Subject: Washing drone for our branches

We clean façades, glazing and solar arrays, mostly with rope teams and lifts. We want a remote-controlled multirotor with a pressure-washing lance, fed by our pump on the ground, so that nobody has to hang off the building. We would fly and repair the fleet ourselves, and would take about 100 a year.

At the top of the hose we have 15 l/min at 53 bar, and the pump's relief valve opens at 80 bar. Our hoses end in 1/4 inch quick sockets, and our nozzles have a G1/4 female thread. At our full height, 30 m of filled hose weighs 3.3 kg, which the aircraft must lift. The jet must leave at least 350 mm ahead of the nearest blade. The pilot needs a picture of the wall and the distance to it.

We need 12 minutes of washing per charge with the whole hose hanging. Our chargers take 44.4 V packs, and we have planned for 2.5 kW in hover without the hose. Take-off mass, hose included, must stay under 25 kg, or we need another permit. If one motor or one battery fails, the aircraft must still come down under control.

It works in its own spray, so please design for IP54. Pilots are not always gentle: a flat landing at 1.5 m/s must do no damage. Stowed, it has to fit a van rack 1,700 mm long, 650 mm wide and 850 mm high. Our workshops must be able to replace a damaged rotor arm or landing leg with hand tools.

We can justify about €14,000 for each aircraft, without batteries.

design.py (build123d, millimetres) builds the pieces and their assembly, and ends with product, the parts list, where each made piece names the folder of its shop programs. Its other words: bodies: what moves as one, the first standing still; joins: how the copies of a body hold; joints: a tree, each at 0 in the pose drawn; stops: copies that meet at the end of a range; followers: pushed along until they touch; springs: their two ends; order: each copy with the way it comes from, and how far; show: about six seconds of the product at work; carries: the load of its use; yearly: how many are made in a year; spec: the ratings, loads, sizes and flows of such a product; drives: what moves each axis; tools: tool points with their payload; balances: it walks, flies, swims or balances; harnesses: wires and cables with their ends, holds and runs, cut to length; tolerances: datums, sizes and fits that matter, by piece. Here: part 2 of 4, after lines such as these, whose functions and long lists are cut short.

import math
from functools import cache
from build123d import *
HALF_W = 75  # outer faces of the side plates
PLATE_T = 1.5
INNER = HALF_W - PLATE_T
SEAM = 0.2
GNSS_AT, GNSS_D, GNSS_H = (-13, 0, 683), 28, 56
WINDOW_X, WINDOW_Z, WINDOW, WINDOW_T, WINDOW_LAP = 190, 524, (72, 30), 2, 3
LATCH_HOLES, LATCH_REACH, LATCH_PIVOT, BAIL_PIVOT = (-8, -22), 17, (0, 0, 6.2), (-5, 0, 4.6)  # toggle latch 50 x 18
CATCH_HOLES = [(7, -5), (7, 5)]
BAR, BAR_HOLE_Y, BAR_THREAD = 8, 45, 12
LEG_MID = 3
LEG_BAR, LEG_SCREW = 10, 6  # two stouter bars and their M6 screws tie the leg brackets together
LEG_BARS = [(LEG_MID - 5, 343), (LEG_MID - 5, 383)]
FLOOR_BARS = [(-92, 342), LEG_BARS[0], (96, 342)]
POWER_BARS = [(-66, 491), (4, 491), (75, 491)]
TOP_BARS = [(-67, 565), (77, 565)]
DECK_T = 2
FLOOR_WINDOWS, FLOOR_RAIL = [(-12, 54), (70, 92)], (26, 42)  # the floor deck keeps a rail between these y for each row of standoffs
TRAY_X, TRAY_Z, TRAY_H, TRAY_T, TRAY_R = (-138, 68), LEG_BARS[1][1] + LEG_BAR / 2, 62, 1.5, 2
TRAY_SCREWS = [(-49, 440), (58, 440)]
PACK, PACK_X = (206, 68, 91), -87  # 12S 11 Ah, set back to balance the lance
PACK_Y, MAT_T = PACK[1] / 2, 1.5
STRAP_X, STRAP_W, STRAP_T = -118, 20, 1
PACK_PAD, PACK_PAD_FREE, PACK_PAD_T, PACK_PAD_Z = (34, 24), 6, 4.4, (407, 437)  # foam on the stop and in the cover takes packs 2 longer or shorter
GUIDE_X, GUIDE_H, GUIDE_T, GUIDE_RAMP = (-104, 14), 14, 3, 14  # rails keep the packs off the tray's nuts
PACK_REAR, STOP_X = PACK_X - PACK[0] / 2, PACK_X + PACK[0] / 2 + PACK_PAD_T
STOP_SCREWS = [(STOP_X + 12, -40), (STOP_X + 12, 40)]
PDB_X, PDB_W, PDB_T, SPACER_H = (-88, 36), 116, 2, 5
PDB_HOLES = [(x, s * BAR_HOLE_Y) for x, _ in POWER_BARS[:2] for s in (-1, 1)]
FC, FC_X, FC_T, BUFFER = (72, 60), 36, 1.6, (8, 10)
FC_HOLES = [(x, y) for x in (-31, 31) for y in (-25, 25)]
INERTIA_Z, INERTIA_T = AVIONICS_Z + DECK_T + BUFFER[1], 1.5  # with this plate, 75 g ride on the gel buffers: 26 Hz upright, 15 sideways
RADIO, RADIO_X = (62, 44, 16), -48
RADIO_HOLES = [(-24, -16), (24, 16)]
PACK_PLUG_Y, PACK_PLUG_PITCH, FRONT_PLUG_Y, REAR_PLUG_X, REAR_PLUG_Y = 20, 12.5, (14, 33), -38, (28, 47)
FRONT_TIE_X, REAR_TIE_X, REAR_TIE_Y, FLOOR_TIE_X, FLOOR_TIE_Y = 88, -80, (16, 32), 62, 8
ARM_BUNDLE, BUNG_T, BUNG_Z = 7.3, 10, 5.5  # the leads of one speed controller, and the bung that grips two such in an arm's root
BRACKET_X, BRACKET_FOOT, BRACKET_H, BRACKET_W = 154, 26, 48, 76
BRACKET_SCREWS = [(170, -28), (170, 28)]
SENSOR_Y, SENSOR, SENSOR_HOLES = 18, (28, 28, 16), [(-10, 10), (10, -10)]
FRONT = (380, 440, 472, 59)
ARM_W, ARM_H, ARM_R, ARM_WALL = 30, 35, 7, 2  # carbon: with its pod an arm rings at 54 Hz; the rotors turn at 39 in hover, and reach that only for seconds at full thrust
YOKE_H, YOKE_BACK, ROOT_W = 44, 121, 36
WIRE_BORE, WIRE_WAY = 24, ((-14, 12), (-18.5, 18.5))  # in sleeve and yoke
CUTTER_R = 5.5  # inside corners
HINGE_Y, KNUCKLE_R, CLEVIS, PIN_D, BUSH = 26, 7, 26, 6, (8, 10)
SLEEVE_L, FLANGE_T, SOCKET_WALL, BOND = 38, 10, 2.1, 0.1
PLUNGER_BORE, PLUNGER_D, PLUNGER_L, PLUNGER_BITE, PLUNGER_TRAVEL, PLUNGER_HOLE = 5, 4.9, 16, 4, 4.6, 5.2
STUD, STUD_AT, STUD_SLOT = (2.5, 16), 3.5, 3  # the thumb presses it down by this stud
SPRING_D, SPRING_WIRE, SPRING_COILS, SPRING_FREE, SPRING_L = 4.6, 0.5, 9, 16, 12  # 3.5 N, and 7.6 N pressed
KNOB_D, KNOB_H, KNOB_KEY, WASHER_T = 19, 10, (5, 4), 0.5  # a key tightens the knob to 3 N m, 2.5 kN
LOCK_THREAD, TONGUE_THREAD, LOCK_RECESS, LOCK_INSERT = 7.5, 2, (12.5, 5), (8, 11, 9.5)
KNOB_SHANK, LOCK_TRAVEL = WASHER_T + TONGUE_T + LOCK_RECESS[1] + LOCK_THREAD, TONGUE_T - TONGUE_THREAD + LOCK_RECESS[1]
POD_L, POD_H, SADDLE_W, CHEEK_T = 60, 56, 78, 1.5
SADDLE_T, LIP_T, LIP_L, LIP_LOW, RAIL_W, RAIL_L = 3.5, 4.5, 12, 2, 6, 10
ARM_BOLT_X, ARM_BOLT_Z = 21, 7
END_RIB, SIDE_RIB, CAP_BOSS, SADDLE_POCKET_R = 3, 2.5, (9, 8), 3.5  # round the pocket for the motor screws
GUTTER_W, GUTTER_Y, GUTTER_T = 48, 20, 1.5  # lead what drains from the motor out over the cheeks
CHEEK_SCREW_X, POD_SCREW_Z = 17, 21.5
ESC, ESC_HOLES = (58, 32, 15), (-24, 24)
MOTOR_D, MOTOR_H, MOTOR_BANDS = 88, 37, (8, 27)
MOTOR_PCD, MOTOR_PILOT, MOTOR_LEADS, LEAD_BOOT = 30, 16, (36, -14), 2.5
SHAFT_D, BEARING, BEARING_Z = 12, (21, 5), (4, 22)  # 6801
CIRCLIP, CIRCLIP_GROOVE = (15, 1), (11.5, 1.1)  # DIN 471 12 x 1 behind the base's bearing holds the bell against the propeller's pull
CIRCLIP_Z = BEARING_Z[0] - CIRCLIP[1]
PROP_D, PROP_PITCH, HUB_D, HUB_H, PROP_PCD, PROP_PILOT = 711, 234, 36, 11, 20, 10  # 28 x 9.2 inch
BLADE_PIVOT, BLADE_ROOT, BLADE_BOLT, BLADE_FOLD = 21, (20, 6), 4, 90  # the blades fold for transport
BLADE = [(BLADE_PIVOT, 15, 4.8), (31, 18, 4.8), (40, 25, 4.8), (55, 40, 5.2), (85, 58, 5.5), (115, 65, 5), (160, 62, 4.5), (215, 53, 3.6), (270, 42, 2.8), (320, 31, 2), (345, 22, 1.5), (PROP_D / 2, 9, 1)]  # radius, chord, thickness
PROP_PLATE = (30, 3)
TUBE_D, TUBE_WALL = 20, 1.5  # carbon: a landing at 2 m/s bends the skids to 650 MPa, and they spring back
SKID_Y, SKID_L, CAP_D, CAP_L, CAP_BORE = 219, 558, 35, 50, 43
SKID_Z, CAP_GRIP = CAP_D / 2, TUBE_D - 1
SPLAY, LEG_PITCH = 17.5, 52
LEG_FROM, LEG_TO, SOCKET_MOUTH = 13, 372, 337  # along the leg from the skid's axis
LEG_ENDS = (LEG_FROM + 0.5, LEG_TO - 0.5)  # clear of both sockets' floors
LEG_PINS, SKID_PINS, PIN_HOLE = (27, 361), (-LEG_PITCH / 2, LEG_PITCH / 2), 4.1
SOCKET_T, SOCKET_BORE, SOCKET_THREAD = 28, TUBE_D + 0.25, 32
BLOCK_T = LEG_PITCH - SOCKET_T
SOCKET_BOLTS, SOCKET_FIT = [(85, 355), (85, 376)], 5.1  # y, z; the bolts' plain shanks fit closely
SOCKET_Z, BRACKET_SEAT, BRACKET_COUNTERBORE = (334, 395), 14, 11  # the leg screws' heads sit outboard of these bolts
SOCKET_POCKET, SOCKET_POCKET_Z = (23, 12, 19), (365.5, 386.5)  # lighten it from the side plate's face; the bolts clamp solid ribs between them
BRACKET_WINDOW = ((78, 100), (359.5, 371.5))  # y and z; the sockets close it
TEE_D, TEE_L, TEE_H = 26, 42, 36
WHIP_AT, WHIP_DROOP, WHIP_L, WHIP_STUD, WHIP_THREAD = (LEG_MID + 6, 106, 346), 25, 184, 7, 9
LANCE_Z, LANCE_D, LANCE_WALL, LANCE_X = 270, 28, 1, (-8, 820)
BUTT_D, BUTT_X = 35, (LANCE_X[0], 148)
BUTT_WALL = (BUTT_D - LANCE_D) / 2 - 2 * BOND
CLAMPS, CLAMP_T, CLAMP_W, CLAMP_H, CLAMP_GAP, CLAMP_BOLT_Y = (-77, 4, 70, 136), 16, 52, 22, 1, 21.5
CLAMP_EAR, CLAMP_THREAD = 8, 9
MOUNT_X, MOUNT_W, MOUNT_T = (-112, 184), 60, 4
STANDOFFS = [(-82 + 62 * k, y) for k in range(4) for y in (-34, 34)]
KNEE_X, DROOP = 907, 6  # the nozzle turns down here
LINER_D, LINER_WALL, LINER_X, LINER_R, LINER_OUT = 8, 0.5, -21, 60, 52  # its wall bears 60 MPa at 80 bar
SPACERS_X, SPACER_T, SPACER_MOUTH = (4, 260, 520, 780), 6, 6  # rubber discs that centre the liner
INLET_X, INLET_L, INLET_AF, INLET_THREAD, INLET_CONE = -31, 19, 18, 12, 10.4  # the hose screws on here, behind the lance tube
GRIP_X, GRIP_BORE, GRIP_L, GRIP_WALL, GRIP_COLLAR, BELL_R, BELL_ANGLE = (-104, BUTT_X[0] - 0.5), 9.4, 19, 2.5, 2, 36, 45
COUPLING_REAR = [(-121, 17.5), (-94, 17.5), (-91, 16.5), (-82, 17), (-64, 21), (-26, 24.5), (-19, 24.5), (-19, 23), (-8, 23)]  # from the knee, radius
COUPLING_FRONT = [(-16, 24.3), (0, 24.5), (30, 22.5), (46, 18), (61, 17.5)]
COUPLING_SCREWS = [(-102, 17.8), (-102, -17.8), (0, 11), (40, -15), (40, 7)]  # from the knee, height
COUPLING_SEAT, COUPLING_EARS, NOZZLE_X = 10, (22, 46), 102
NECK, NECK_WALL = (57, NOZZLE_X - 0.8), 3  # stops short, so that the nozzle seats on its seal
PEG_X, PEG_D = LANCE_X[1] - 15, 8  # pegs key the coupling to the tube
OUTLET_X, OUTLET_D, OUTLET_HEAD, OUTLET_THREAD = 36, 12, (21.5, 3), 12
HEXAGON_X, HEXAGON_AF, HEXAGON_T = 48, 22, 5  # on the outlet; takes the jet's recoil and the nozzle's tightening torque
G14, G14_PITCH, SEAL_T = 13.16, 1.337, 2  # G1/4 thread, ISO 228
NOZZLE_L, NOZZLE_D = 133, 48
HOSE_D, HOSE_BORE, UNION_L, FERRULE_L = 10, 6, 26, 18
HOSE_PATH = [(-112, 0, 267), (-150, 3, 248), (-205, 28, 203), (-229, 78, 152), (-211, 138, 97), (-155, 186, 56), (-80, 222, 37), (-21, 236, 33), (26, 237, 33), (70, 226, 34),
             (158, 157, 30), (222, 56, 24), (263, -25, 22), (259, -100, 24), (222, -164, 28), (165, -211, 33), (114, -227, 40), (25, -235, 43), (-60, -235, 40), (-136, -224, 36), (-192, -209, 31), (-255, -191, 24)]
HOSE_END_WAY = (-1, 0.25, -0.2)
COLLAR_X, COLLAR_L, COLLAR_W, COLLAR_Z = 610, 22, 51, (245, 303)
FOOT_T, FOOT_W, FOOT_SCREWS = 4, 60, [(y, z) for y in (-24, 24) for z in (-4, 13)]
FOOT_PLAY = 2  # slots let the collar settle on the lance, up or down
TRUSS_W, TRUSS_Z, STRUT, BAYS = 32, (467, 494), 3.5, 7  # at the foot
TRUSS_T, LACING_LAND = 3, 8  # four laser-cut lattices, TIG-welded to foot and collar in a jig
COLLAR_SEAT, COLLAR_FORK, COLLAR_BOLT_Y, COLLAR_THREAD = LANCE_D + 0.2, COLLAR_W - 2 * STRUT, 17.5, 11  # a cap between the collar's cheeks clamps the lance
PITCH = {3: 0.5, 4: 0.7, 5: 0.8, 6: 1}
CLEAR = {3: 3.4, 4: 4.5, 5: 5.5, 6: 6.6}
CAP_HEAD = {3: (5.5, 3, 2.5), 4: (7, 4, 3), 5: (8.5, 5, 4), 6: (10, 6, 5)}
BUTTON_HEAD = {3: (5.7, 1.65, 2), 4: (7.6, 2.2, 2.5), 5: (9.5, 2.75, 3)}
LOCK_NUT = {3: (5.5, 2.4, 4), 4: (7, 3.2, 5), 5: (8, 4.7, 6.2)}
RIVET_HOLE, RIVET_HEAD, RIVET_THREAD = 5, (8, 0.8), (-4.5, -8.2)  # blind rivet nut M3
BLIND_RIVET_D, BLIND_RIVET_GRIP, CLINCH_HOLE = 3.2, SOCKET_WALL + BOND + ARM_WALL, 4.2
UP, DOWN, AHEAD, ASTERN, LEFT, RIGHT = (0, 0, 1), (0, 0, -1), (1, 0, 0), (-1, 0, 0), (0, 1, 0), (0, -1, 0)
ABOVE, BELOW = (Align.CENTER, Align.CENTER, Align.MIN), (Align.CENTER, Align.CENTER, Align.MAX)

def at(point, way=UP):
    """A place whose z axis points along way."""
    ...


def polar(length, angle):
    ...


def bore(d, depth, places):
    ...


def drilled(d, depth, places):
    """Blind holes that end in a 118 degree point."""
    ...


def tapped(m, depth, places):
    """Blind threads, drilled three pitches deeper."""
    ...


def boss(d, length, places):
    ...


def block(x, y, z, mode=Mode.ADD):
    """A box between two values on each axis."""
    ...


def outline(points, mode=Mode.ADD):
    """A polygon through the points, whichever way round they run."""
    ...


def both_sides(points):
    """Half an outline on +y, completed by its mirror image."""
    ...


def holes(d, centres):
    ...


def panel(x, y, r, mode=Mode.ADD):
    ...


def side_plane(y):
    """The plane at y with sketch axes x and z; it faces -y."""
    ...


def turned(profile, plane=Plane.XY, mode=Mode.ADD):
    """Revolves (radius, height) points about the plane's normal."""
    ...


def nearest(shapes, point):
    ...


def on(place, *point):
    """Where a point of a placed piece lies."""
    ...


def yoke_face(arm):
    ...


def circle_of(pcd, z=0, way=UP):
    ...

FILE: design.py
def make_motor_bell():
    r, low, shaft = MOTOR_D / 2, MOTOR_BANDS[1], SHAFT_D / 2 - 0.02
    with BuildPart() as bell:
        turned([(0, 1.5), (shaft, 1.5), (shaft, low + 0.1), (7.2, low + 0.1), (7.2, low + 2), (14, low + 2), (17, MOTOR_H - 2.5), (r - 2, MOTOR_H - 3.5), (r - 1.5, low), (r, low),
                (r, MOTOR_H - 3), (r - 2, MOTOR_H - 1.2), (20, MOTOR_H), (PROP_PILOT / 2 - 0.03, MOTOR_H), (PROP_PILOT / 2 - 0.03, MOTOR_H + 4), (0, MOTOR_H + 4)])
        groove, top = CIRCLIP_GROOVE[0] / 2, CIRCLIP_Z + CIRCLIP_GROOVE[1]
        turned([(groove, CIRCLIP_Z), (SHAFT_D, CIRCLIP_Z), (SHAFT_D, top), (groove, top)], mode=Mode.SUBTRACT)
        bore(3, 7.5, circle_of(PROP_PCD, MOTOR_H))
        bore(11, 6, [at(polar(31, 22.5 + 45 * k) + Vector(0, 0, MOTOR_H)) for k in range(8)])  # vents
    return bell.part


def make_motor_circlip():
    with BuildPart() as clip:
        add(make_ring(CIRCLIP[0], CIRCLIP_GROOVE[0], CIRCLIP[1]))
        block((0, SHAFT_D), (-0.5, 0.5), (0, CIRCLIP[1]), Mode.SUBTRACT)
    return clip.part


def make_propeller_hub():
    """Two cheeks, whose bolts nip the blades' roots; its middle is the origin."""
    with BuildPart() as hub:
        with BuildSketch() as cheek:
            Circle(HUB_D / 2)
            SlotCenterToCenter(2 * BLADE_PIVOT, BLADE_ROOT[0])
            fillet(cheek.vertices().filter_by(lambda v: abs(v.X) < HUB_D / 2 and abs(v.Y) < HUB_D / 3), 6)
        extrude(amount=HUB_H / 2, both=True)
        with BuildSketch():
            Circle(HUB_D)
            RectangleRounded(PROP_PCD, PROP_PCD, 3, mode=Mode.SUBTRACT)
        extrude(amount=BLADE_ROOT[1] / 2, both=True, mode=Mode.SUBTRACT)
        pivots = [Pos(s * BLADE_PIVOT, 0, HUB_H / 2 + 2) for s in (-1, 1)]
        boss(BLADE_BOLT, HUB_H, pivots)
        boss(7, 2, pivots)
        bore(PROP_PILOT, HUB_H, [Pos(0, 0, HUB_H / 2)])
        bore(3.2, HUB_H, circle_of(PROP_PCD, HUB_H / 2))
    return hub.part


def make_propeller(hand):
    """One blade, about the hub's middle; hand 1 turns anticlockwise seen from above."""
    sections = []
    for r, chord, thick in BLADE:
        twist = math.atan(PROP_PITCH / (2 * math.pi * r)) * min(1, max(0, (r - BLADE[2][0]) / 56) ** 1.6)
        along, across = Vector(0, hand * math.cos(twist), math.sin(twist)), Vector(0, -hand * math.sin(twist), math.cos(twist))
        foil = [Vector(r, 0, 0) + along * (u * chord) + across * (v * thick) for u, v in ((-0.52, -0.2), (-0.2, 0.3), (0.15, 0.55), (0.4, 0.3), (0.48, -0.12), (0.4, -0.42), (0.15, -0.45), (-0.2, -0.38), (-0.52, -0.42))]
        sections.append(Wire([Edge.make_spline(foil, parameters=[0, 3, 6, 8.5, 10, 11.5, 14, 17, 20]), Edge.make_line(foil[-1], foil[0])]))
    with BuildPart() as blade:
        add(Solid.make_loft(sections))
        root = [Pos(BLADE_PIVOT, 0, BLADE_ROOT[1] / 2)]
        boss(*BLADE_ROOT, root)
        bore(BLADE_BOLT + 0.1, BLADE_ROOT[1], root)
    return blade.part


def make_propeller_plate():
    with BuildPart() as plate:
        with BuildSketch():
            Circle(PROP_PLATE[0] / 2)
            holes(CLEAR[3], [p.position for p in circle_of(PROP_PCD)])
            holes(6, [(0, 0)])
        extrude(amount=PROP_PLATE[1])
    return plate.part


KNOB_PROFILE = [(0, -KNOB_SHANK), (2.3, -KNOB_SHANK), (3, 0.7 - KNOB_SHANK), (3, LOCK_THREAD - KNOB_SHANK), (2.3, LOCK_THREAD - KNOB_SHANK), (2.3, 0), (6, 0), (6, 3), (KNOB_D / 2 - 0.6, 3), (KNOB_D / 2, 3.6),
                (KNOB_D / 2, KNOB_H - 1), (KNOB_D / 2 - 1, KNOB_H), (0, KNOB_H)]


def make_thumb_screw():
    with BuildPart() as screw:
        turned(KNOB_PROFILE)
        drilled(KNOB_KEY[0], KNOB_KEY[1] + 1.5, [Pos(0, 0, KNOB_H)])
        with BuildSketch(Plane.XY.offset(KNOB_H)):
            RegularPolygon(KNOB_KEY[0] / 2 + 0.05, 6, major_radius=False)
        extrude(amount=-KNOB_KEY[1], mode=Mode.SUBTRACT)
    return screw.part


def make_lock_insert():
    d, length, thread = LOCK_INSERT
    with BuildPart() as insert:
        boss(d, length, [Pos()])
        bore(6, thread, [Pos()])
    return insert.part


STUD_HOLE = at((-PLUNGER_D / 2, 0, STUD_AT), ASTERN)


def make_plunger():
    with BuildPart() as plunger:
        Cylinder(PLUNGER_D / 2, PLUNGER_L, align=ABOVE)
        chamfer(plunger.edges().sort_by(Axis.Z)[-1], 0.5)
        bore(STUD[0], PLUNGER_D, [STUD_HOLE])
    return plunger.part


def make_plunger_spring():
    return make_round_tube(SPRING_D, SPRING_WIRE, 0, SPRING_L)


# ================================================================ landing gear (drawn for the left side)
LEG_FRAME = Pos(0, SKID_Y, SKID_Z) * Rot(SPLAY, 0, 0)  # z up the leg, y outward
WHIP_WAY = (0, math.cos(math.radians(WHIP_DROOP)), -math.sin(math.radians(WHIP_DROOP)))


def leg_point(out, along):
    return tuple(on(LEG_FRAME, 0, out, along))[1:]


def socket_holes():
    """The mouth of the leg's bore, and the seat of its cross bolt."""
    return LEG_FRAME * at((0, 0, SOCKET_MOUTH), DOWN), LEG_FRAME * at((0, SOCKET_T / 2, LEG_PINS[1]), LEFT)


def make_leg_socket():
    mouth, pin = socket_holes()
    half = SOCKET_T / 2
    with BuildPart() as socket:
        with BuildSketch(Plane.YZ) as side:
            outline([(HALF_W, SOCKET_Z[0] + 12), (HALF_W, SOCKET_Z[1]), (92, SOCKET_Z[1]), leg_point(half, LEG_TO + 6), leg_point(half, SOCKET_MOUTH), leg_point(-half, SOCKET_MOUTH)])
            fillet(nearest(side.vertices(), leg_point(half, LEG_TO + 6)), 4)
            holes(SOCKET_FIT, SOCKET_BOLTS)
        extrude(amount=half, both=True)
        with BuildSketch(side_plane(HALF_W)):
            with Locations(*[(0, z) for z in SOCKET_POCKET_Z]):
                RectangleRounded(*SOCKET_POCKET[:2], CUTTER_R)
        extrude(amount=-SOCKET_POCKET[2], mode=Mode.SUBTRACT)
        drilled(SOCKET_BORE, LEG_TO - SOCKET_MOUTH, [mouth])
        tapped(4, SOCKET_THREAD, [pin])
        bore(CLEAR[4], half, [pin])
    return socket.part


def make_left_leg_bracket():
    seat, across = Vector(*WHIP_AT[1:]), polar(7, 90 - WHIP_DROOP)
    with BuildPart() as bracket:
        with BuildSketch(Plane.YZ):
            outline([(HALF_W, SOCKET_Z[0]), (HALF_W, SOCKET_Z[1]), (92, SOCKET_Z[1]), seat + across, seat - across, (94, SOCKET_Z[0])])
            holes(SOCKET_FIT, SOCKET_BOLTS)
            panel(*BRACKET_WINDOW, CUTTER_R, Mode.SUBTRACT)
        extrude(amount=BLOCK_T / 2, both=True)
        feet = [at((x - LEG_MID, HALF_W, z), RIGHT) for x, z in LEG_BARS]
        bore(CLEAR[LEG_SCREW], 40, feet)
        bore(BRACKET_COUNTERBORE, 40, [p * Pos(0, 0, -BRACKET_SEAT) for p in feet])
        tapped(6, WHIP_THREAD, [at(Vector(WHIP_AT) - Vector(LEG_MID, 0), WHIP_WAY)])
    return bracket.part


def make_right_leg_bracket():
    with BuildPart() as bracket:
        mirror(make_left_leg_bracket(), Plane.XZ)
    return bracket.part


def make_round_tube(d, wall, start, end):
    with BuildPart() as tube:
        with BuildSketch(Plane.XY.offset(start)):
            Circle(d / 2)
            Circle(d / 2 - wall, mode=Mode.SUBTRACT)
        extrude(amount=end - start)
    return tube.part


def cross_holes(heights):
    return [at((0, TUBE_D / 2, z), LEFT) for z in heights]


def make_leg():
    with BuildPart() as leg:
        add(make_round_tube(TUBE_D, TUBE_WALL, *LEG_ENDS))
        bore(PIN_HOLE, TUBE_D, cross_holes(LEG_PINS))
    return leg.part


def make_skid():
    with BuildPart() as skid:
        add(make_round_tube(TUBE_D, TUBE_WALL, -SKID_L / 2, SKID_L / 2))
        bore(PIN_HOLE, TUBE_D, cross_holes(SKID_PINS))
    return skid.part


def make_tee():
    with BuildPart() as tee:
        Cylinder(TEE_D / 2, TEE_L, rotation=(0, 90, 0))
        Cylinder(TEE_D / 2 - 0.2, TEE_H, align=ABOVE)
        chamfer(tee.edges().filter_by(GeomType.CIRCLE).filter_by(lambda e: abs(e.arc_center.X) > 20 or e.arc_center.Z > 30), 0.8)
        pins = [at((0, TEE_D / 2 + 0.5, z), LEFT) for z in (0, LEG_PINS[0])]
        boss(10, TEE_D + 1, pins)
        bore(TUBE_D + 0.3, TEE_L, [at((TEE_L / 2, 0, 0), AHEAD)])
        bore(TUBE_D + 0.3, TEE_H - LEG_FROM, [Pos(0, 0, TEE_H)])
        bore(4.3, TEE_D + 1, pins)
    return tee.part


def make_skid_cap():
    """Pushed on from z = 0, where the skid ends."""
    r, tip = CAP_D / 2, CAP_L - CAP_BORE
    with BuildPart() as cap:
        with BuildSketch(Plane.XZ) as half:
            outline([(0, 0), (CAP_GRIP / 2, 0), (CAP_GRIP / 2, -CAP_BORE), (r, -CAP_BORE), (r, tip), (0, tip)])
            fillet(nearest(half.vertices(), (r, tip)), 11)
            fillet(nearest(half.vertices(), (r, -CAP_BORE)), 5)
            holes(5, [(r + 0.8, z) for z in (-14, -29)])
        revolve(axis=Axis.Z)
    return cap.part


def make_whip_antenna():
    with BuildPart() as whip:
        turned([(0, -WHIP_STUD), (3, -WHIP_STUD), (3, 0), (4.5, 0), (4.5, 38), (4, 40), (4, 120), (3.4, WHIP_L - 2), (2, WHIP_L), (0, WHIP_L)])
    return whip.part


# ================================================================ lance
KNEE = Pos(KNEE_X, 0, LANCE_Z)
NOZZLE_AXIS = Rot(0, 90 + DROOP, 0)  # from the knee, z along the jet


def make_lance_plate():
    with BuildPart() as plate:
        with BuildSketch() as flat:
            panel(MOUNT_X, (-MOUNT_W / 2, MOUNT_W / 2), 8)
            with Locations(*STANDOFFS):
                Circle(8)
            fillet([v for v in flat.vertices() if abs(abs(v.Y) - MOUNT_W / 2) < 0.01 and any(abs(v.X - x) < 8 for x, _ in STANDOFFS)], 6)
            holes(CLEAR[3], STANDOFFS + [(x, s * CLAMP_BOLT_Y) for x in CLAMPS for s in (-1, 1)])
            for a, b in zip(CLAMPS, CLAMPS[1:]):
                panel((a + 12, b - 12), (-18, 18), 8, Mode.SUBTRACT)
            holes(14, [(163, y) for y in (-14, 14)])
        extrude(amount=MOUNT_T)
    return plate.part


def clamp_holes(y, way, spread=CLAMP_BOLT_Y):
    return [at((s * spread, y, 0), way) for s in (-1, 1)]


def make_clamp_half(corner, width=CLAMP_W, height=CLAMP_H, seat=BUTT_D):
    with BuildPart() as clamp:
        with BuildSketch() as face:
            outline([(-width / 2, CLAMP_GAP / 2), (width / 2, CLAMP_GAP / 2), (width / 2, height), (-width / 2, height)])
            fillet(face.vertices().group_by(Axis.Y)[-1], corner)
            Circle(seat / 2, mode=Mode.SUBTRACT)
        extrude(amount=CLAMP_T / 2, both=True)
    return clamp.part


def make_clamp_saddle():
    with BuildPart() as saddle:
        add(make_clamp_half(1))
        bore(3 - PITCH[3], CLAMP_H, clamp_holes(CLAMP_H, LEFT))
        bore(3, CLAMP_THREAD, clamp_holes(CLAMP_H, LEFT) + clamp_holes(CLAMP_GAP / 2, RIGHT))
    return saddle.part


def make_cap(half, height, spread):
    with BuildPart() as cap:
        add(half)
        bore(CLEAR[3], height, clamp_holes(height, LEFT, spread))
        bore(6, height - CLAMP_EAR, clamp_holes(height, LEFT, spread))
    return cap.part


def make_clamp_cap():
    return make_cap(make_clamp_half(13), CLAMP_H, CLAMP_BOLT_Y)


PEG_HOLE = at((0, LANCE_D / 2, PEG_X), LEFT)


def make_lance_tube():
    with BuildPart() as tube:
        add(make_round_tube(LANCE_D, LANCE_WALL, *LANCE_X))
        bore(PEG_D + 0.5, LANCE_D, [PEG_HOLE])
    return tube.part


def make_butt_sleeve():
    return make_round_tube(BUTT_D, BUTT_WALL, *BUTT_X)


def make_hose_grip():
    """One of two shells; z runs along the lance."""
    (tail, front), r, throat = GRIP_X, BUTT_D / 2, GRIP_BORE / 2
    lip = polar(BELL_R, BELL_ANGLE)
    start, mouth = tail + lip.Y, throat + BELL_R - lip.X
    with BuildPart() as shell:
        with BuildSketch(Plane.XZ) as half:
            with BuildLine():
                Polyline((mouth, tail), (r, tail), (r, front), (r - GRIP_WALL, front), (r - GRIP_WALL, start + GRIP_L), (throat, start + GRIP_L), (throat, start))
                TangentArc((throat, start), (mouth, tail), tangent=(0, -1))
            make_face()
            fillet(half.vertices().group_by(Axis.Y)[0], 1.5)
            with Locations([(r, CLAMPS[0] + s * ((CLAMP_T + GRIP_COLLAR) / 2 + SEAM)) for s in (-1, 1)]):  # collars pass the hose's pull to the clamp
                Rectangle(GRIP_COLLAR, GRIP_COLLAR)
        revolve(axis=Axis.Z, revolution_arc=180)
        bore(3, GRIP_WALL + 1, [at((0, r, INLET_X), LEFT)])  # a leak at the union shows here
    return shell.part


def make_coupling(side):
    """Half of the sleeve that joins lance tube and neck round the liner's knee; side 1 is the left."""
    with BuildPart() as half:
        for rows, plane in ((COUPLING_REAR, Plane(Rot(0, 90, 0))), (COUPLING_FRONT, Plane(NOZZLE_AXIS))):
            turned([(0, rows[0][0]), *[(r, x) for x, r in rows], (0, rows[-1][0])], plane)
        seats = [at((x, 0, z), (0, -side, 0)) for x, z in COUPLING_SCREWS]
        with BuildSketch(Plane.XZ):  # clamping ears
            with Locations((COUPLING_SCREWS[0][0], 0)):
                RectangleRounded(*COUPLING_EARS, 4)
        extrude(amount=COUPLING_SEAT, both=True)
        bore(LANCE_D, 60, [at((LANCE_X[1] - KNEE_X, 0, 0), AHEAD)])
        bore(LINER_D + 0.6, 120, [at((4, 0, 0), AHEAD), NOZZLE_AXIS * at((0, 0, -4), DOWN)])
        turned([(0, -84), (14, -84), (18.5, -64), (21.5, -26), (20, -20), (20, -7), (0, -7)], Plane(Rot(0, 90, 0)), Mode.SUBTRACT)
        turned([(0, 6), (21.5, 6), (19.5, 32), (0, 32)], Plane(NOZZLE_AXIS), Mode.SUBTRACT)
        bore(OUTLET_D, 30, [NOZZLE_AXIS * Pos(0, 0, NECK[0])])
        with BuildSketch(Plane(NOZZLE_AXIS).offset(HEXAGON_X - 0.25)):
            RegularPolygon(HEXAGON_AF / 2 + 0.25, 6, major_radius=False)
        extrude(amount=HEXAGON_T + 0.5, mode=Mode.SUBTRACT)
        bore(LANCE_D, 20, [NOZZLE_AXIS * at((0, 0, NECK[0]), DOWN)])
        boss(PEG_D, 2.5, [at((PEG_X - KNEE_X, side * (LANCE_D / 2 + 0.5), 0), (0, side, 0))])
        block((-200, 200), (side * CLAMP_GAP / 2, -side * 50), (-50, 50), Mode.SUBTRACT)
        bore(CLEAR[3], 30, seats)
        if side > 0:
            with BuildSketch(side_plane(COUPLING_SEAT)):  # pockets for the nuts
                with Locations(*COUPLING_SCREWS):
                    RegularPolygon(LOCK_NUT[3][0] / 2 + 0.15, 6, major_radius=False)
            extrude(amount=-20, mode=Mode.SUBTRACT)
        else:
            bore(6.2, 30, [p * Pos(0, 0, -COUPLING_SEAT) for p in seats])
    return half.part


def make_left_coupling_half():
    return make_coupling(1)


def make_right_coupling_half():
    return make_coupling(-1)


def make_neck():
    return make_round_tube(LANCE_D, NECK_WALL, *NECK)


def make_nozzle():
    r = NOZZLE_D / 2
    with BuildPart() as nozzle:
        with BuildSketch(Plane.XZ):
            with BuildLine():
                Polyline((0.9, NOZZLE_L), (0.9, NOZZLE_L - 6), (14, 60), (14, 26), (4, 20), (4, 12), (G14 / 2, 12), (G14 / 2, 0), (15, 0))
                Spline((15, 0), (16.5, 14), (r - 1, 34), (r, 52), (r - 2, 76), (17.5, 102), (13.5, 122))
                RadiusArc((13.5, 122), (4, NOZZLE_L), -14)
                Line((4, NOZZLE_L), (0.9, NOZZLE_L))
            make_face()
            holes(5, [(r + 0.4, 42), (r + 0.6, 54), (r - 0.1, 66), (r - 1.7, 78)])  # grip ribs
        revolve(axis=Axis.Z)
    return nozzle.part


def make_hose():
    points = [Vector(p) for p in ((INLET_X - UNION_L, 0, LANCE_Z), (CLAMPS[0] - CLAMP_T / 2, 0, LANCE_Z), *HOSE_PATH)]
    ways = [(b - a).normalized() * (c - b).length + (c - b).normalized() * (b - a).length for a, b, c in zip(points, points[1:], points[2:])]
    ways = [w.normalized() for w in (Vector(ASTERN), *ways, Vector(HOSE_END_WAY))]
    arcs = [Edge.make_line(points[0] - ways[0] * FERRULE_L, points[0]), Edge.make_line(points[-1], points[-1] + ways[-1] * FERRULE_L)]
    for a, b, start, end in zip(points, points[1:], ways, ways[1:]):  # two tangent arcs from each point to the next
        chord, lean = (b - a).dot(b - a), (b - a).dot(start + end)
        middle = (a + b + (start - end) * (chord / (lean + math.sqrt(lean**2 + 2 * (1 - start.dot(end)) * chord)))) / 2
        arcs.append(Edge.make_tangent_arc(a, start, middle))
        arcs.append(Edge.make_tangent_arc(middle, arcs[-1] % 1, b))
    with BuildPart() as hose:
        with BuildSketch(Plane(arcs[0] @ 0, z_dir=ASTERN)):
            Circle(HOSE_D / 2)
            Circle(HOSE_BORE / 2, mode=Mode.SUBTRACT)
        sweep(path=Wire(arcs))
    return hose.part


def make_hose_plug():
    """1/4 inch quick plug with its crimped ferrule; the hose enters at z = 0."""
    with BuildPart() as plug:
        turned([(HOSE_BORE / 2, FERRULE_L), (HOSE_D / 2, FERRULE_L), (HOSE_D / 2, 0), (6.5, 0), (6.5, 22), (5, 22), (5, 30), (5.9, 30), (5.9, 35), (4.7, 36), (4.7, 39), (5.9, 40), (5.9, 43), (4, 45), (4, 57), (HOSE_BORE / 2, 57)])
        with BuildSketch(Plane.XY.offset(23)):
            RegularPolygon(7, 6, major_radius=False)
            Circle(4, mode=Mode.SUBTRACT)
        extrude(amount=6)
    return plug.part


TRUSS_X = yoke_face(FRONT) + FOOT_T
BAY = (COLLAR_X - 18 - TRUSS_X) / BAYS


def truss_at(x):
    """Half width, bottom and top of the brace's lattice at x."""
    f = (x - TRUSS_X) / (COLLAR_X - TRUSS_X)
    return [a + f * (b - a) for a, b in ((TRUSS_W / 2, COLLAR_W / 2), (TRUSS_Z[0], COLLAR_Z[0] + 2), (TRUSS_Z[1], COLLAR_Z[1]))]


def side_windows():
    """Two triangles a bay, between the posts and the diagonal, in x and z."""
    with BuildSketch(mode=Mode.PRIVATE) as windows:
        nodes = [[(x, truss_at(x)[1] + 0.55 * STRUT), (x, truss_at(x)[2] - 0.55 * STRUT)] for x in [TRUSS_X + max(k * BAY, STRUT / 2) for k in range(BAYS + 1)] + [COLLAR_X - STRUT / 2]]
        cells = [cell for (a, b), (c, d) in zip(nodes, nodes[1:-1]) for cell in ((a, b, d), (a, d, c))] + [(*nodes[-2], *nodes[-1][::-1])]
        for cell in cells:
            offset(outline(cell, Mode.PRIVATE), -STRUT / 2 - 0.1, kind=Kind.INTERSECTION, mode=Mode.ADD)
        fillet(windows.vertices(), 1)
    return windows.sketch


TRUSS_SPREAD = math.atan2((COLLAR_W - TRUSS_W) / 2, COLLAR_X - TRUSS_X)


def make_brace_side():
    """A side of the lattice in the flat; x runs from the foot, and y is the height. Its cut edges, like the lacings', are broken 0.3 on both faces."""
    with BuildPart() as side:
        with BuildSketch(Pos(-TRUSS_X, 0)):
            outline([(x, truss_at(x)[edge]) for x, edge in ((TRUSS_X, 1), (COLLAR_X, 1), (COLLAR_X, 2), (TRUSS_X, 2))])
            add(side_windows(), mode=Mode.SUBTRACT)
        extrude(amount=TRUSS_T)
    return side.part


def brace_side_place(side):
    return Pos(TRUSS_X, side * TRUSS_W / 2) * Rot(0, 0, side * math.degrees(TRUSS_SPREAD)) * side_plane(TRUSS_T * (side < 0)).location


def chord_slope(edge):
    """How steeply the bottom (1) or the top (2) of the lattice falls, in radians."""
    return math.atan2(truss_at(TRUSS_X)[edge] - truss_at(COLLAR_X)[edge], COLLAR_X - TRUSS_X)


def lacing_place(edge):
    return Pos(TRUSS_X, 0, TRUSS_Z[edge - 1]) * Rot(0, math.degrees(chord_slope(edge)), 0) * Pos(0, 0, -TRUSS_T * (edge - 1))


def make_lacing(edge, bays):
    """The zigzag between two chords in the flat; x runs down the slope from the foot."""
    run = math.cos(chord_slope(edge))
    nodes = [max(k * BAY, 2 * LACING_LAND) / run for k in range(bays + 1)]
    lands = [[(u, (-1) ** k * (truss_at(TRUSS_X + u * run)[0] - TRUSS_T - 0.04)) for u in (node - LACING_LAND / 2, node + LACING_LAND / 2)] for k, node in enumerate(nodes)]
    with BuildPart() as lacing:
        with BuildSketch():
            for start, end in zip(lands, lands[1:]):
                outline(start + end[::-1])
        extrude(amount=TRUSS_T)
    return lacing.part


def make_upper_lacing():
    return make_lacing(2, BAYS)


def make_lower_lacing():
    """A bay shorter, where the lance passes."""
    return make_lacing(1, BAYS - 1)

def make_brace_foot():
    """In the flat, x is the aircraft's y, and y the height above the front yoke's middle."""
    with BuildPart() as foot:
        with BuildSketch():
            panel((-FOOT_W / 2, FOOT_W / 2), (TRUSS_Z[0] - FRONT[2] - 8, TRUSS_Z[1] - FRONT[2]), 4)
            with Locations(*FOOT_SCREWS):
                SlotCenterToCenter(2 * FOOT_PLAY, CLEAR[4], rotation=90, mode=Mode.SUBTRACT)
        extrude(amount=FOOT_T)
    return foot.part


COLLAR_CAP = Plane((COLLAR_X + 1 + CLAMP_T / 2, 0, LANCE_Z), x_dir=RIGHT, z_dir=AHEAD).location
COLLAR_CAP_H = LANCE_Z - COLLAR_Z[0]


def collar_screws(below):
    return [COLLAR_CAP * p for p in clamp_holes(below, LEFT, COLLAR_BOLT_Y)]


def make_brace_collar():
    front = COLLAR_X + COLLAR_L
    with BuildPart() as collar:
        with BuildSketch(Plane.XZ) as side:
            outline([(COLLAR_X, COLLAR_Z[0]), (front, COLLAR_Z[0]), (front, COLLAR_Z[1] - 7), (COLLAR_X, COLLAR_Z[1])])
            fillet(side.vertices().group_by(Axis.X)[-1], 5)
        extrude(amount=COLLAR_W / 2, both=True)
        block((COLLAR_X, front), (-COLLAR_FORK / 2, COLLAR_FORK / 2), (COLLAR_Z[0], LANCE_Z + CLAMP_GAP / 2), Mode.SUBTRACT)  # room for the cap
        bore(COLLAR_SEAT, COLLAR_L, [at((front, 0, LANCE_Z), AHEAD)])
        tapped(3, COLLAR_THREAD, collar_screws(CLAMP_GAP / 2))
    return collar.part


def make_collar_cap():
    return make_cap(make_clamp_half(1, COLLAR_FORK - 0.8, COLLAR_CAP_H, LANCE_D), COLLAR_CAP_H, COLLAR_BOLT_Y)


def make_gnss_receiver():
    with BuildPart() as post:
        Cylinder(GNSS_D / 2, GNSS_H, align=ABOVE)
        fillet(post.edges().sort_by(Axis.Z)[-1], 3)
        Cylinder(6, 12, align=BELOW)
    return post.part


# ================================================================ inside
def bar_holes(size=BAR):
    """The threads in a cross bar's ends, and those for a deck."""
    return [at((0, s * INNER, 0), (0, s, 0)) for s in (-1, 1)], [at((0, s * BAR_HOLE_Y, size / 2)) for s in (-1, 1)]


def make_bar(size, m):
    ends, deck = bar_holes(size)
    with BuildPart() as bar:
        Box(size, 2 * INNER, size)
        tapped(m, BAR_THREAD, ends)
        bore(3, size, deck)
    return bar.part


def make_cross_bar():
    return make_bar(BAR, 4)


def make_leg_bar():
    return make_bar(LEG_BAR, LEG_SCREW)


def deck_screws(bars):
    return [(x, s * BAR_HOLE_Y) for x, _ in bars for s in (-1, 1)]


def tie_slots(x, places, span=9):
    """Two slots for each cable tie, on both sides."""
    with Locations(*[(x, s * y + e * span / 2) for y in places for s in (-1, 1) for e in (-1, 1)]):
        SlotOverall(6, 2.5, mode=Mode.SUBTRACT)


def make_floor_deck():
    with BuildPart() as deck:
        with BuildSketch():
            panel((FLOOR_BARS[0][0] - 8, STANDOFFS[-1][0] + 8), (-52, 52), 6)
            for x in FLOOR_WINDOWS:
                panel(x, (-FLOOR_RAIL[0], FLOOR_RAIL[0]), 8, Mode.SUBTRACT)
            for (a, _), (b, _) in zip(FLOOR_BARS, FLOOR_BARS[1:]):
                for s in (-1, 1):
                    panel((a + 10, b - 10), (s * FLOOR_RAIL[1], s * INNER), 8, Mode.SUBTRACT)
            tie_slots(FLOOR_TIE_X, [FLOOR_TIE_Y], 6)
            holes(CLEAR[3], deck_screws(FLOOR_BARS) + STANDOFFS + [(RADIO_X + x, y) for x, y in RADIO_HOLES])
        extrude(amount=DECK_T)
    return deck.part


def make_power_deck():
    with BuildPart() as deck:
        with BuildSketch():
            panel((PDB_X[0] - 4, FRONT_TIE_X + 8), (-PDB_W / 2, PDB_W / 2), 6)
            holes(CLEAR[3], deck_screws(POWER_BARS))
            tie_slots(FRONT_TIE_X, FRONT_PLUG_Y)
        extrude(amount=DECK_T)
    return deck.part


def make_avionics_deck():
    with BuildPart() as deck:
        with BuildSketch():
            panel((REAR_TIE_X - 8, TOP_BARS[1][0] + 6), (-52, 52), 6)
            panel((-60, -2), (-42, 42), 6, Mode.SUBTRACT)
            tie_slots(REAR_TIE_X, REAR_TIE_Y)
            holes(CLEAR[3], deck_screws(TOP_BARS) + [(FC_X + x, y) for x, y in FC_HOLES])
        extrude(amount=DECK_T)
    return deck.part


TRAY_WINDOWS = [(-92, -62), (-36, 0), (8, 44)]
STRAP_SLOT = (STRAP_X - STRAP_W / 2 - 2, STRAP_X + STRAP_W / 2 + 2)
STRAP_SLOT_Y, STRAP_SLOT_H, TRAY_WINDOW_Z = 62, 12, (14, 47)


def tray_floor_cuts():
    with BuildSketch(mode=Mode.PRIVATE) as cuts:
        for s in (-1, 1):
            for x in ((-98, -58), (-50, -10), (44, 62)):
                panel(x, (s * 8, s * 56), 6)
    return cuts.sketch


def tray_nuts():
    """The seats of its clinch nuts: under the floor, and inside the flanges."""
    return [at((x, y, 0), DOWN) for x, y in STOP_SCREWS] + [at((x, s * (INNER - TRAY_T), z - TRAY_Z), (0, -s, 0)) for s in (-1, 1) for x, z in TRAY_SCREWS]


def make_battery_tray():
    with BuildPart() as tray:
        for wall, mode in ((0, Mode.ADD), (TRAY_T, Mode.SUBTRACT)):
            with BuildSketch(Plane.YZ.offset(TRAY_X[0])) as section:
                outline([(wall - INNER, wall), (INNER - wall, wall), (INNER - wall, TRAY_H), (wall - INNER, TRAY_H)])
                fillet(section.vertices().group_by(Axis.Y)[0], TRAY_R + TRAY_T - wall)
            extrude(amount=TRAY_X[1] - TRAY_X[0], mode=mode)
        extrude(tray_floor_cuts(), TRAY_T, dir=UP, mode=Mode.SUBTRACT)
        with BuildSketch(Plane.XZ):
            for x in TRAY_WINDOWS:
                panel(x, TRAY_WINDOW_Z, 6)
        extrude(amount=INNER, both=True, mode=Mode.SUBTRACT)
        bore(CLINCH_HOLE, TRAY_T, tray_nuts())
        for s in (-1, 1):
            block(STRAP_SLOT, (s * STRAP_SLOT_Y, s * INNER), (0, STRAP_SLOT_H), Mode.SUBTRACT)
    return tray.part


def make_battery_mat():
    with BuildPart() as mat:
        with BuildSketch():
            panel((TRAY_X[0] - 3, STOP_X - 0.5), (-PACK[1], PACK[1]), 1)
            for s in (-1, 1):
                panel(STRAP_SLOT, (s * STRAP_SLOT_Y, s * INNER), 1, Mode.SUBTRACT)
        extrude(amount=MAT_T)
    return mat.part


def make_battery_stop():
    with BuildPart() as stop:
        block((STOP_X, STOP_X + 20), (-52, 52), (0, 3))
        block((STOP_X, STOP_X + 3), (-52, 52), (0, 30))
        for y in (-50, -28, 28, 50):
            with BuildSketch(side_plane(y)):
                outline([(STOP_X + 3, 3), (STOP_X + 20, 3), (STOP_X + 3, 28)])
            extrude(amount=1, both=True)
        bore(CLEAR[3], 3, [Pos(x, y, 3) for x, y in STOP_SCREWS])
    return stop.part


def make_pack_pad():
    with BuildPart() as pad:
        with BuildSketch():
            RectangleRounded(*PACK_PAD, 2)
        extrude(amount=PACK_PAD_FREE)
    return pad.part


def make_pack_guide():
    """Lies on the tray's flange at y = 0; the same piece serves both sides, turned over."""
    rear, front = GUIDE_X
    with BuildPart() as guide:
        with BuildSketch():
            outline([(rear, 0), (front, 0), (front, -GUIDE_T), (rear + GUIDE_RAMP, -GUIDE_T), (rear, -1)])
        extrude(amount=GUIDE_H / 2, both=True)
        bore(7, GUIDE_T, [at((TRAY_SCREWS[0][0], 0, 0), LEFT)])
    return guide.part


def make_battery():
    with BuildPart() as pack:
        Box(*PACK, align=ABOVE)
        fillet(pack.edges().filter_by(Axis.X), 4)
    return pack.part


def make_battery_strap():
    with BuildPart() as strap:
        with BuildSketch(Plane.YZ):
            for grow, mode in ((STRAP_T, Mode.ADD), (0, Mode.SUBTRACT)):
                panel((-PACK[1] - grow, PACK[1] + grow), (-grow, TRAY_T + MAT_T + PACK[2] + grow), 4 + grow, mode)
        extrude(amount=STRAP_W / 2, both=True)
    return strap.part


def make_power_board():
    with BuildPart() as board:
        with BuildSketch():
            panel(PDB_X, (-PDB_W / 2, PDB_W / 2), 3)
            holes(3.2, PDB_HOLES)
        extrude(amount=PDB_T)
    return board.part


def make_flight_controller():
    with BuildPart() as board:
        with BuildSketch():
            RectangleRounded(*FC, 3)
            holes(3.2, FC_HOLES)
        extrude(amount=FC_T)
    return board.part


def make_inertia_plate():
    with BuildPart() as plate:
        with BuildSketch():
            RectangleRounded(*FC, 3)
            holes(CLEAR[3], FC_HOLES)
        extrude(amount=INERTIA_T)
    return plate.part


SENSOR_Z = WINDOW_Z - FRONT[2] - YOKE_H / 2
SENSOR_SCREWS = [(s * SENSOR_Y + u, SENSOR_Z + v) for s in (-1, 1) for u, v in SENSOR_HOLES]


def make_sensor_bracket():
    with BuildPart() as bracket:
        with BuildSketch(Plane.XZ) as section:
            toe, face = BRACKET_X + BRACKET_FOOT, BRACKET_X + TRAY_T
            outline([(toe, 0), (BRACKET_X, 0), (BRACKET_X, BRACKET_H), (face, BRACKET_H), (face, TRAY_T), (toe, TRAY_T)])
            fillet(nearest(section.vertices(), (BRACKET_X, 0)), TRAY_R + TRAY_T)
            fillet(nearest(section.vertices(), (face, TRAY_T)), TRAY_R)
        extrude(amount=BRACKET_W / 2, both=True)
        bore(CLEAR[3], TRAY_T, [Pos(x, y, TRAY_T) for x, y in BRACKET_SCREWS] + [at((face, y, z), AHEAD) for y, z in SENSOR_SCREWS])
    return bracket.part


def make_case(size, taps, lenses=()):
    """A bought electronic unit that stands on z = 0, with M3 threads in its back."""
    with BuildPart() as case:
        Box(*size, align=ABOVE)
        fillet(case.edges().filter_by(Axis.Z), 2)
        bore(3, 5, [at((x, y, 0), DOWN) for x, y in taps])
        for x, d in lenses:
            boss(d, 9, [Pos(x, 0, size[2] + 9)])
            bore(d - 3, 1, [Pos(x, 0, size[2] + 9)])
    return case.part


def make_camera():
    return make_case(SENSOR, SENSOR_HOLES, [(0, 15)])


def make_rangefinder():
    return make_case(SENSOR, SENSOR_HOLES, [(-6.5, 11), (6.5, 11)])


def make_radio():
    return make_case(RADIO, RADIO_HOLES)


def make_speed_controller():
    """Its aluminium base lies on the pod's cheek, which the rotors' wash cools."""
    return make_case(ESC, [(x, 0) for x in ESC_HOLES])


SADDLE_UNDER = POD_H / 2 - SADDLE_T
LIP_Y = (ARM_W / 2, ARM_W / 2 + LIP_T)


def saddle_holes():
    """Threads for the cheeks and the end cap, and the seats of the bolts through the arm."""
    cheeks = [at((x, s * SADDLE_W / 2, POD_SCREW_Z), (0, s, 0)) for x in (-CHEEK_SCREW_X, CHEEK_SCREW_X) for s in (-1, 1)]
    return cheeks, [at((POD_L / 2, 0, POD_SCREW_Z), AHEAD)], [at((x, LIP_Y[1], ARM_BOLT_Z), LEFT) for x in (-ARM_BOLT_X, ARM_BOLT_X)]


def saddle_pocket():
    """Room for the motor screws, inside the ribs that lie on the arm; a boss stays for the end cap's screw."""
    x, y, waist, belly = POD_L / 2 - END_RIB, LIP_Y[0] + BOND, ARM_BOLT_X - LIP_L / 2 - 1, LIP_Y[1] - SIDE_RIB
    with BuildSketch(mode=Mode.PRIVATE) as pocket:
        panel((-x, POD_L / 2 - CAP_BOSS[0]), (-y, y), SADDLE_POCKET_R)
        panel((-waist, waist), (-belly, belly), SADDLE_POCKET_R)
        for s in (-1, 1):
            panel((0, x), (s * CAP_BOSS[1] / 2, s * y), SADDLE_POCKET_R)
    return pocket.sketch


def make_motor_saddle():
    cheeks, cap, bolts = saddle_holes()
    length, half = (-POD_L / 2, POD_L / 2), SADDLE_W / 2
    with BuildPart() as saddle:
        block(length, (-half, half), (SADDLE_UNDER, POD_H / 2))
        block(length, (-LIP_Y[1], LIP_Y[1]), (ARM_H / 2, SADDLE_UNDER))
        extrude(saddle_pocket(), SADDLE_UNDER, dir=UP, mode=Mode.SUBTRACT)
        for s in (-1, 1):
            with BuildSketch(Plane.XY.offset(POD_H / 2)):
                panel((-GUTTER_W / 2, GUTTER_W / 2), (s * GUTTER_Y, s * SADDLE_W), CUTTER_R)
            extrude(amount=-GUTTER_T, mode=Mode.SUBTRACT)
            for e in (-1, 1):
                block((e * ARM_BOLT_X - LIP_L / 2, e * ARM_BOLT_X + LIP_L / 2), (s * (LIP_Y[0] + BOND), s * LIP_Y[1]), (LIP_LOW, ARM_H / 2))
                block((e * CHEEK_SCREW_X - RAIL_L / 2, e * CHEEK_SCREW_X + RAIL_L / 2), (s * (half - RAIL_W), s * half), (ARM_H / 2, SADDLE_UNDER))
        bore(MOTOR_PILOT, SADDLE_T, [Pos(0, 0, POD_H / 2)])
        bore(CLEAR[4], SADDLE_T, circle_of(MOTOR_PCD, POD_H / 2))
        bore(3, RAIL_W, cheeks)
        bore(3, CAP_BOSS[0], cap)
        bore(4, 2 * LIP_Y[1], bolts)
        bore(CLEAR[4], LIP_Y[1], bolts)
    return saddle.part


PIN_GROOVE = (5, 0.8)  # for an E-clip, DIN 6799
PIN_PROFILE = [(0, -YOKE_H - 3), (2.5, -YOKE_H - 3), (PIN_D / 2 - 0.015, -YOKE_H - 2.5), (PIN_D / 2 - 0.015, 0), (4.8, 0), (4.8, 2), (0, 2)]
CLIP_Z = -YOKE_H - 0.1 - PIN_GROOVE[1]


def make_hinge_pin():
    with BuildPart() as pin:
        turned(PIN_PROFILE)
        turned([(PIN_GROOVE[0] / 2, CLIP_Z), (PIN_D, CLIP_Z), (PIN_D, CLIP_Z + PIN_GROOVE[1]), (PIN_GROOVE[0] / 2, CLIP_Z + PIN_GROOVE[1])], mode=Mode.SUBTRACT)
    return pin.part


def make_lead_bung():
    """Slit, so that it goes over leads that have their plugs on; the bore presses the slits shut."""
    with BuildPart() as bung:
        with BuildSketch():
            Circle(WIRE_BORE / 2 + 0.5)
            holes(ARM_BUNDLE, [(0, -BUNG_Z), (0, BUNG_Z)])
            with Locations((0, -WIRE_BORE / 2), (0, WIRE_BORE / 2)):
                Rectangle(0.4, WIRE_BORE / 2, mode=Mode.SUBTRACT)
        extrude(amount=BUNG_T)
    return bung.part


def make_liner():
    with BuildPart() as liner:
        with BuildLine(Plane.XZ) as path:
            FilletPolyline((LINER_X - KNEE_X, 0), (0, 0), tuple(polar(LINER_OUT, -DROOP))[:2], radius=LINER_R)
        with BuildSketch(Plane.YZ.offset(LINER_X - KNEE_X)):
            Circle(LINER_D / 2)
            Circle(LINER_D / 2 - LINER_WALL, mode=Mode.SUBTRACT)
        sweep(path=path.wire())
    return liner.part


OUTLET_FACE = NOZZLE_X - SEAL_T
OUTLET_END = OUTLET_FACE + OUTLET_THREAD
OUTLET_RELIEF = (11.2, 2.5)


def make_outlet():
    """Brazed to the liner; its G1/4 male end (ISO 228) takes the nozzle."""
    (head, head_t), (relief, relief_t) = OUTLET_HEAD, OUTLET_RELIEF
    with BuildPart() as outlet:
        with BuildSketch(Plane.XY.offset(HEXAGON_X)):
            RegularPolygon(HEXAGON_AF / 2, 6, major_radius=False)
            Circle(OUTLET_D / 2 - 1, mode=Mode.SUBTRACT)
        extrude(amount=HEXAGON_T)
        turned([(HOSE_BORE / 2, OUTLET_X), (OUTLET_D / 2, OUTLET_X), (OUTLET_D / 2, OUTLET_FACE - head_t),
                (head / 2, OUTLET_FACE - head_t), (head / 2, OUTLET_FACE), (relief / 2, OUTLET_FACE), (relief / 2, OUTLET_FACE + relief_t), (G14 / 2, OUTLET_FACE + relief_t),
                (G14 / 2, OUTLET_END - 1), (G14 / 2 - 1, OUTLET_END), (HOSE_BORE / 2, OUTLET_END)])
        drilled(LINER_D + 0.1, LINER_OUT - OUTLET_X, [at((0, 0, OUTLET_X), DOWN)])
    return outlet.part


CONE_L = (INLET_CONE - HOSE_BORE) / 2 / math.tan(math.radians(30))


def make_inlet():
    """Brazed to the liner; its G1/4 male end with a 60 degree seat (ISO 8434-6), at z = 0, takes the hose."""
    relief, relief_t = OUTLET_RELIEF
    with BuildPart() as inlet:
        with BuildSketch(Plane.XY.offset(INLET_THREAD)):
            RegularPolygon(INLET_AF / 2, 6, major_radius=False)
            Circle(HOSE_BORE / 2, mode=Mode.SUBTRACT)
        extrude(amount=INLET_L - INLET_THREAD)
        turned([(HOSE_BORE / 2, CONE_L), (INLET_CONE / 2, 0), (G14 / 2 - 1, 0), (G14 / 2, 1), (G14 / 2, INLET_THREAD - relief_t), (relief / 2, INLET_THREAD - relief_t),
                (relief / 2, INLET_THREAD), (HOSE_BORE / 2, INLET_THREAD)])
        drilled(LINER_D + 0.1, INLET_X + INLET_L - LINER_X, [Pos(0, 0, INLET_L)])
    return inlet.part


def make_liner_spacer():
    """Snaps on to the liner from the side; it slides in the lance."""
    with BuildPart() as spacer:
        add(make_ring(LANCE_D - 2 * LANCE_WALL - 0.6, LINER_D - 0.5, SPACER_T))
        block((0, LANCE_D), (-SPACER_MOUTH / 2, SPACER_MOUTH / 2), (0, SPACER_T), Mode.SUBTRACT)
    return spacer.part


UNION_THREAD = 9


def make_hose_union():
    """G1/4 swivel nut and 60 degree cone on the hose's crimped ferrule; the inlet ends at z = 0."""
    with BuildPart() as union:
        with BuildSketch(Plane.XY.offset(-6)):
            RegularPolygon(INLET_AF / 2, 6, major_radius=False)
        extrude(amount=6 + UNION_THREAD)
        Cylinder(6.5, UNION_L, align=BELOW)
        bore(G14, UNION_THREAD + 2, [Pos(0, 0, UNION_THREAD)])
        turned([(0, -2), (INLET_CONE / 2, -2), (INLET_CONE / 2, 0), (HOSE_BORE / 2 + 0.5, CONE_L * (1 - 1 / (INLET_CONE - HOSE_BORE))), (0, CONE_L / 2)])
        Hole(HOSE_BORE / 2)
        bore(HOSE_D, FERRULE_L, [at((0, 0, -UNION_L), DOWN)])
    return union.part


# ================================================================ standard parts
def make_ring(outside, inside, length):
    return make_round_tube(outside, (outside - inside) / 2, 0, length)


def make_screw(kind, m, length):
    d, high, key = (CAP_HEAD if kind == "Cap" else BUTTON_HEAD)[m]
    crown = [(d / 2, 0.9 * high), (d / 2 - 0.1 * high, high)] if kind == "Cap" else [(d / 2, 0.15 * high), (0.45 * d, 0.45 * high), (0.35 * d, 0.75 * high), (0.22 * d, high)]
    with BuildPart() as screw:
        turned([(0, -length), (0.38 * m, -length), (m / 2, 0.12 * m - length), (m / 2, 0), (d / 2, 0), *crown, (0, high)])
        with BuildSketch(Plane.XY.offset(high)):
            RegularPolygon(key / 2, 6, major_radius=False)
        extrude(amount=-0.55 * high, mode=Mode.SUBTRACT)
    return screw.part


def make_tapping_screw():
    with BuildPart() as screw:
        turned([(0, -9.5), (0.3, -9.5), (1.45, -7.2), (1.45, 0), (2.75, 0), (2.75, 1.4), (1.8, 2.4), (0, 2.4)])
        for size in ((2.8, 0.7), (0.7, 2.8)):
            with Locations((0, 0, 2.4)):
                Box(*size, 2.6, mode=Mode.SUBTRACT)
    return screw.part


def make_hexagon(flats, length, hole, collar=0):
    with BuildPart() as nut:
        with BuildSketch():
            RegularPolygon(flats / 2, 6, major_radius=False)
        extrude(amount=length)
        if collar:
            Cylinder(0.45 * flats, collar, align=ABOVE)
        Hole(hole / 2)
    return nut.part


def make_lock_nut(m):
    flats, length, collar = LOCK_NUT[m]
    return make_hexagon(flats, length, m, collar)


def make_clinch_nut():
    with BuildPart() as nut:
        turned([(1.5, -0.9), (CLINCH_HOLE / 2, -0.9), (CLINCH_HOLE / 2, 0), (3.15, 0), (3.15, 1.5), (1.5, 1.5)])
    return nut.part


def make_rivet_nut():
    """Without the bulge that setting gives it."""
    (head, head_t), (start, end), r = RIVET_HEAD, RIVET_THREAD, RIVET_HOLE / 2
    with BuildPart() as nut:
        turned([(1.85, head_t), (head / 2, head_t), (head / 2, 0), (r, 0), (r, end), (1.5, end), (1.5, start), (1.85, start)])
    return nut.part


def make_blind_rivet():
    r, back = BLIND_RIVET_D / 2, -BLIND_RIVET_GRIP
    with BuildPart() as rivet:
        turned([(0, 0.4), (1, 0.4), (1, 1.3), (2.1, 1.1), (3.35, 0.45), (3.35, 0), (r, 0), (r, back), (2.1, back - 0.3), (2.3, back - 1.3), (1.7, back - 3.2), (1.2, back - 4.5), (0, back - 4.5)])
    return rivet.part


def make_plunger_stud():
    with BuildPart() as stud:
        Cylinder(STUD[0] / 2, STUD[1], align=ABOVE)
    return stud.part


def make_e_clip():
    with BuildPart() as clip:
        add(make_ring(11, PIN_GROOVE[0], 0.7))
        block((0, 6), (-2.05, 2.05), (0, 1), Mode.SUBTRACT)
    return clip.part


def make_grommet(hole, inside, flange, lip, wall=PLATE_T):
    half = [(inside / 2, lip), (flange / 2, lip), (flange / 2, 0), (hole / 2, 0)]
    with BuildPart() as grommet:
        turned(half + [(r, -wall - z) for r, z in reversed(half)])
    return grommet.part


TIE_SPAN = 17.5  # skid's axis to hose's axis


def make_hose_tie():
    with BuildPart() as tie:
        for grow, mode in ((1.2, Mode.ADD), (0, Mode.SUBTRACT)):
            large, small = TUBE_D / 2 + grow, HOSE_D / 2 + 0.6 + grow
            lean = math.degrees(math.acos((large - small) / TIE_SPAN))
            with BuildSketch():
                Circle(large)
                with Locations((TIE_SPAN, 0)):
                    Circle(small)
                outline(both_sides([polar(large, lean), Vector(TIE_SPAN, 0) + polar(small, lean)]))
            extrude(amount=1.8, both=True, mode=mode)
        block((TIE_SPAN + 6.2, TIE_SPAN + 11), (-3, 3), (-3, 3))
    return tie.part


def make_arming_button():
    with BuildPart() as button:
        turned([(0, -26), (7, -26), (7, -15), (8, -15), (8, 0), (9, 0), (9, 1.2), (8.2, 2), (6.2, 2), (6.2, 1), (6, 1), (6, 2.3), (0, 2.3)])
    return button.part


def make_latch_base():
    with BuildPart() as base:
        block((-27, 3.5), (-4.85, 4.85), (0, 1))
        for s in (-1, 1):
            block((-3.5, 3.5), (s * 3.85, s * 4.85), (0, LATCH_PIVOT[2]))
            boss(7, 1, [Pos(LATCH_PIVOT) * at((0, s * 4.85, 0), (0, s, 0))])
            boss(4, 0.6, [Pos(LATCH_PIVOT) * at((0, s * 6.7, 0), (0, s, 0))])
        boss(2.5, 13, [Pos(LATCH_PIVOT) * at((0, 6.5, 0), LEFT)])
        bore(3.2, 1, [Pos(x, 0, 1) for x in LATCH_HOLES])
    return base.part


def make_latch_lever():
    with BuildPart() as lever:
        with BuildSketch(Plane.XZ):
            outline([(0, 11), (-23, 11), (-23, 9.2), (-5.7, 2.6), (-1, 1.5)])
            with Locations(LATCH_PIVOT[::2]):
                Circle(4.8)
        extrude(amount=6, both=True)
        block((-40, 10), (-5, 5), (0, 10), Mode.SUBTRACT)
        block((0, 10), (-5, 5), (0, 12), Mode.SUBTRACT)
        with BuildSketch(Plane.XY.offset(10)):  # finger tab
            panel((-33, -17), (-8.5, 8.5), 6)
        extrude(amount=1.2)
        bore(2.6, 14, [Pos(LATCH_PIVOT) * at((0, 7, 0), LEFT)])
        bore(2.1, 14, [Pos(BAIL_PIVOT) * at((0, 7, 0), LEFT)])
    return lever.part


def make_latch_bail():
    x, _, z = BAIL_PIVOT
    with BuildPart() as bail:
        with BuildLine() as path:
            FilletPolyline((x - 1.5, -8, z), (LATCH_REACH + 1, -8, z), (LATCH_REACH + 1, 8, z), (x - 1.5, 8, z), radius=2.6)
        with BuildSketch(Plane((x - 1.5, -8, z), z_dir=AHEAD)):
            Circle(1)
        sweep(path=path.wire())
        boss(1.9, 3, [at((x, s * 8, z), (0, s, 0)) for s in (-1, 1)])
    return bail.part


def make_catch_plate():
    with BuildPart() as catch:
        with BuildSketch():
            panel((0, 11.2), (-9, 9), 1.5)
            holes(3.2, CATCH_HOLES)
        extrude(amount=1)
        with BuildSketch(Plane.XZ):
            outline([(0.5, 0), (-0.5, 0), (-1, 1), (-1, 6.1), (-0.2, 8.2), (2, 9.1), (2, 8.1), (0.6, 7.5), (0, 6.1), (0, 1), (0.5, 1)])
        extrude(amount=4.75, both=True)
    return catch.part


# ================================================================ where each copy stands, in the order of assembly
PLACES, SCREWS, BODIES = {}, {}, {"airframe": []}
ORDER, JOINS, JOINTS, DRIVES, STOPS, FOLLOWERS, SPRINGS = [], [], [], [], [], [], []


def copy_of(piece, place, body="airframe"):
    PLACES.setdefault(piece, []).append(place)
    BODIES.setdefault(body, []).append(name := f"{piece}-{len(PLACES[piece])}")
    return name


def way_of(place, way=UP):
    return on(place, way) - place.position


def put(steps, piece, places, way=None, travel=40, body="airframe"):
    """Places copies, each in a step of its own; without a way it comes in along its own z axis."""
    names = [copy_of(piece, p, body) for p in places]
    steps += [{"put": [n], "from": way or way_of(p), "travel": travel} for n, p in zip(names, places)]
    return names


def screw(steps, kind, m, length, places, lift=0, body="airframe"):
    """Screws whose heads bear at lift above these places."""
    SCREWS[name := f"{kind} screw M{m}x{length}"] = (kind, m, length)
    return put(steps, name, [p * Pos(0, 0, lift) for p in places], travel=length + 2, body=body)


def mount(steps, name, group, way, travel):
    steps += [{"group": name, "steps": group}, {"put": ["@" + name], "from": way, "travel": travel}]


def join(names, other, how):
    JOINS.extend([n, other, how] for n in names)
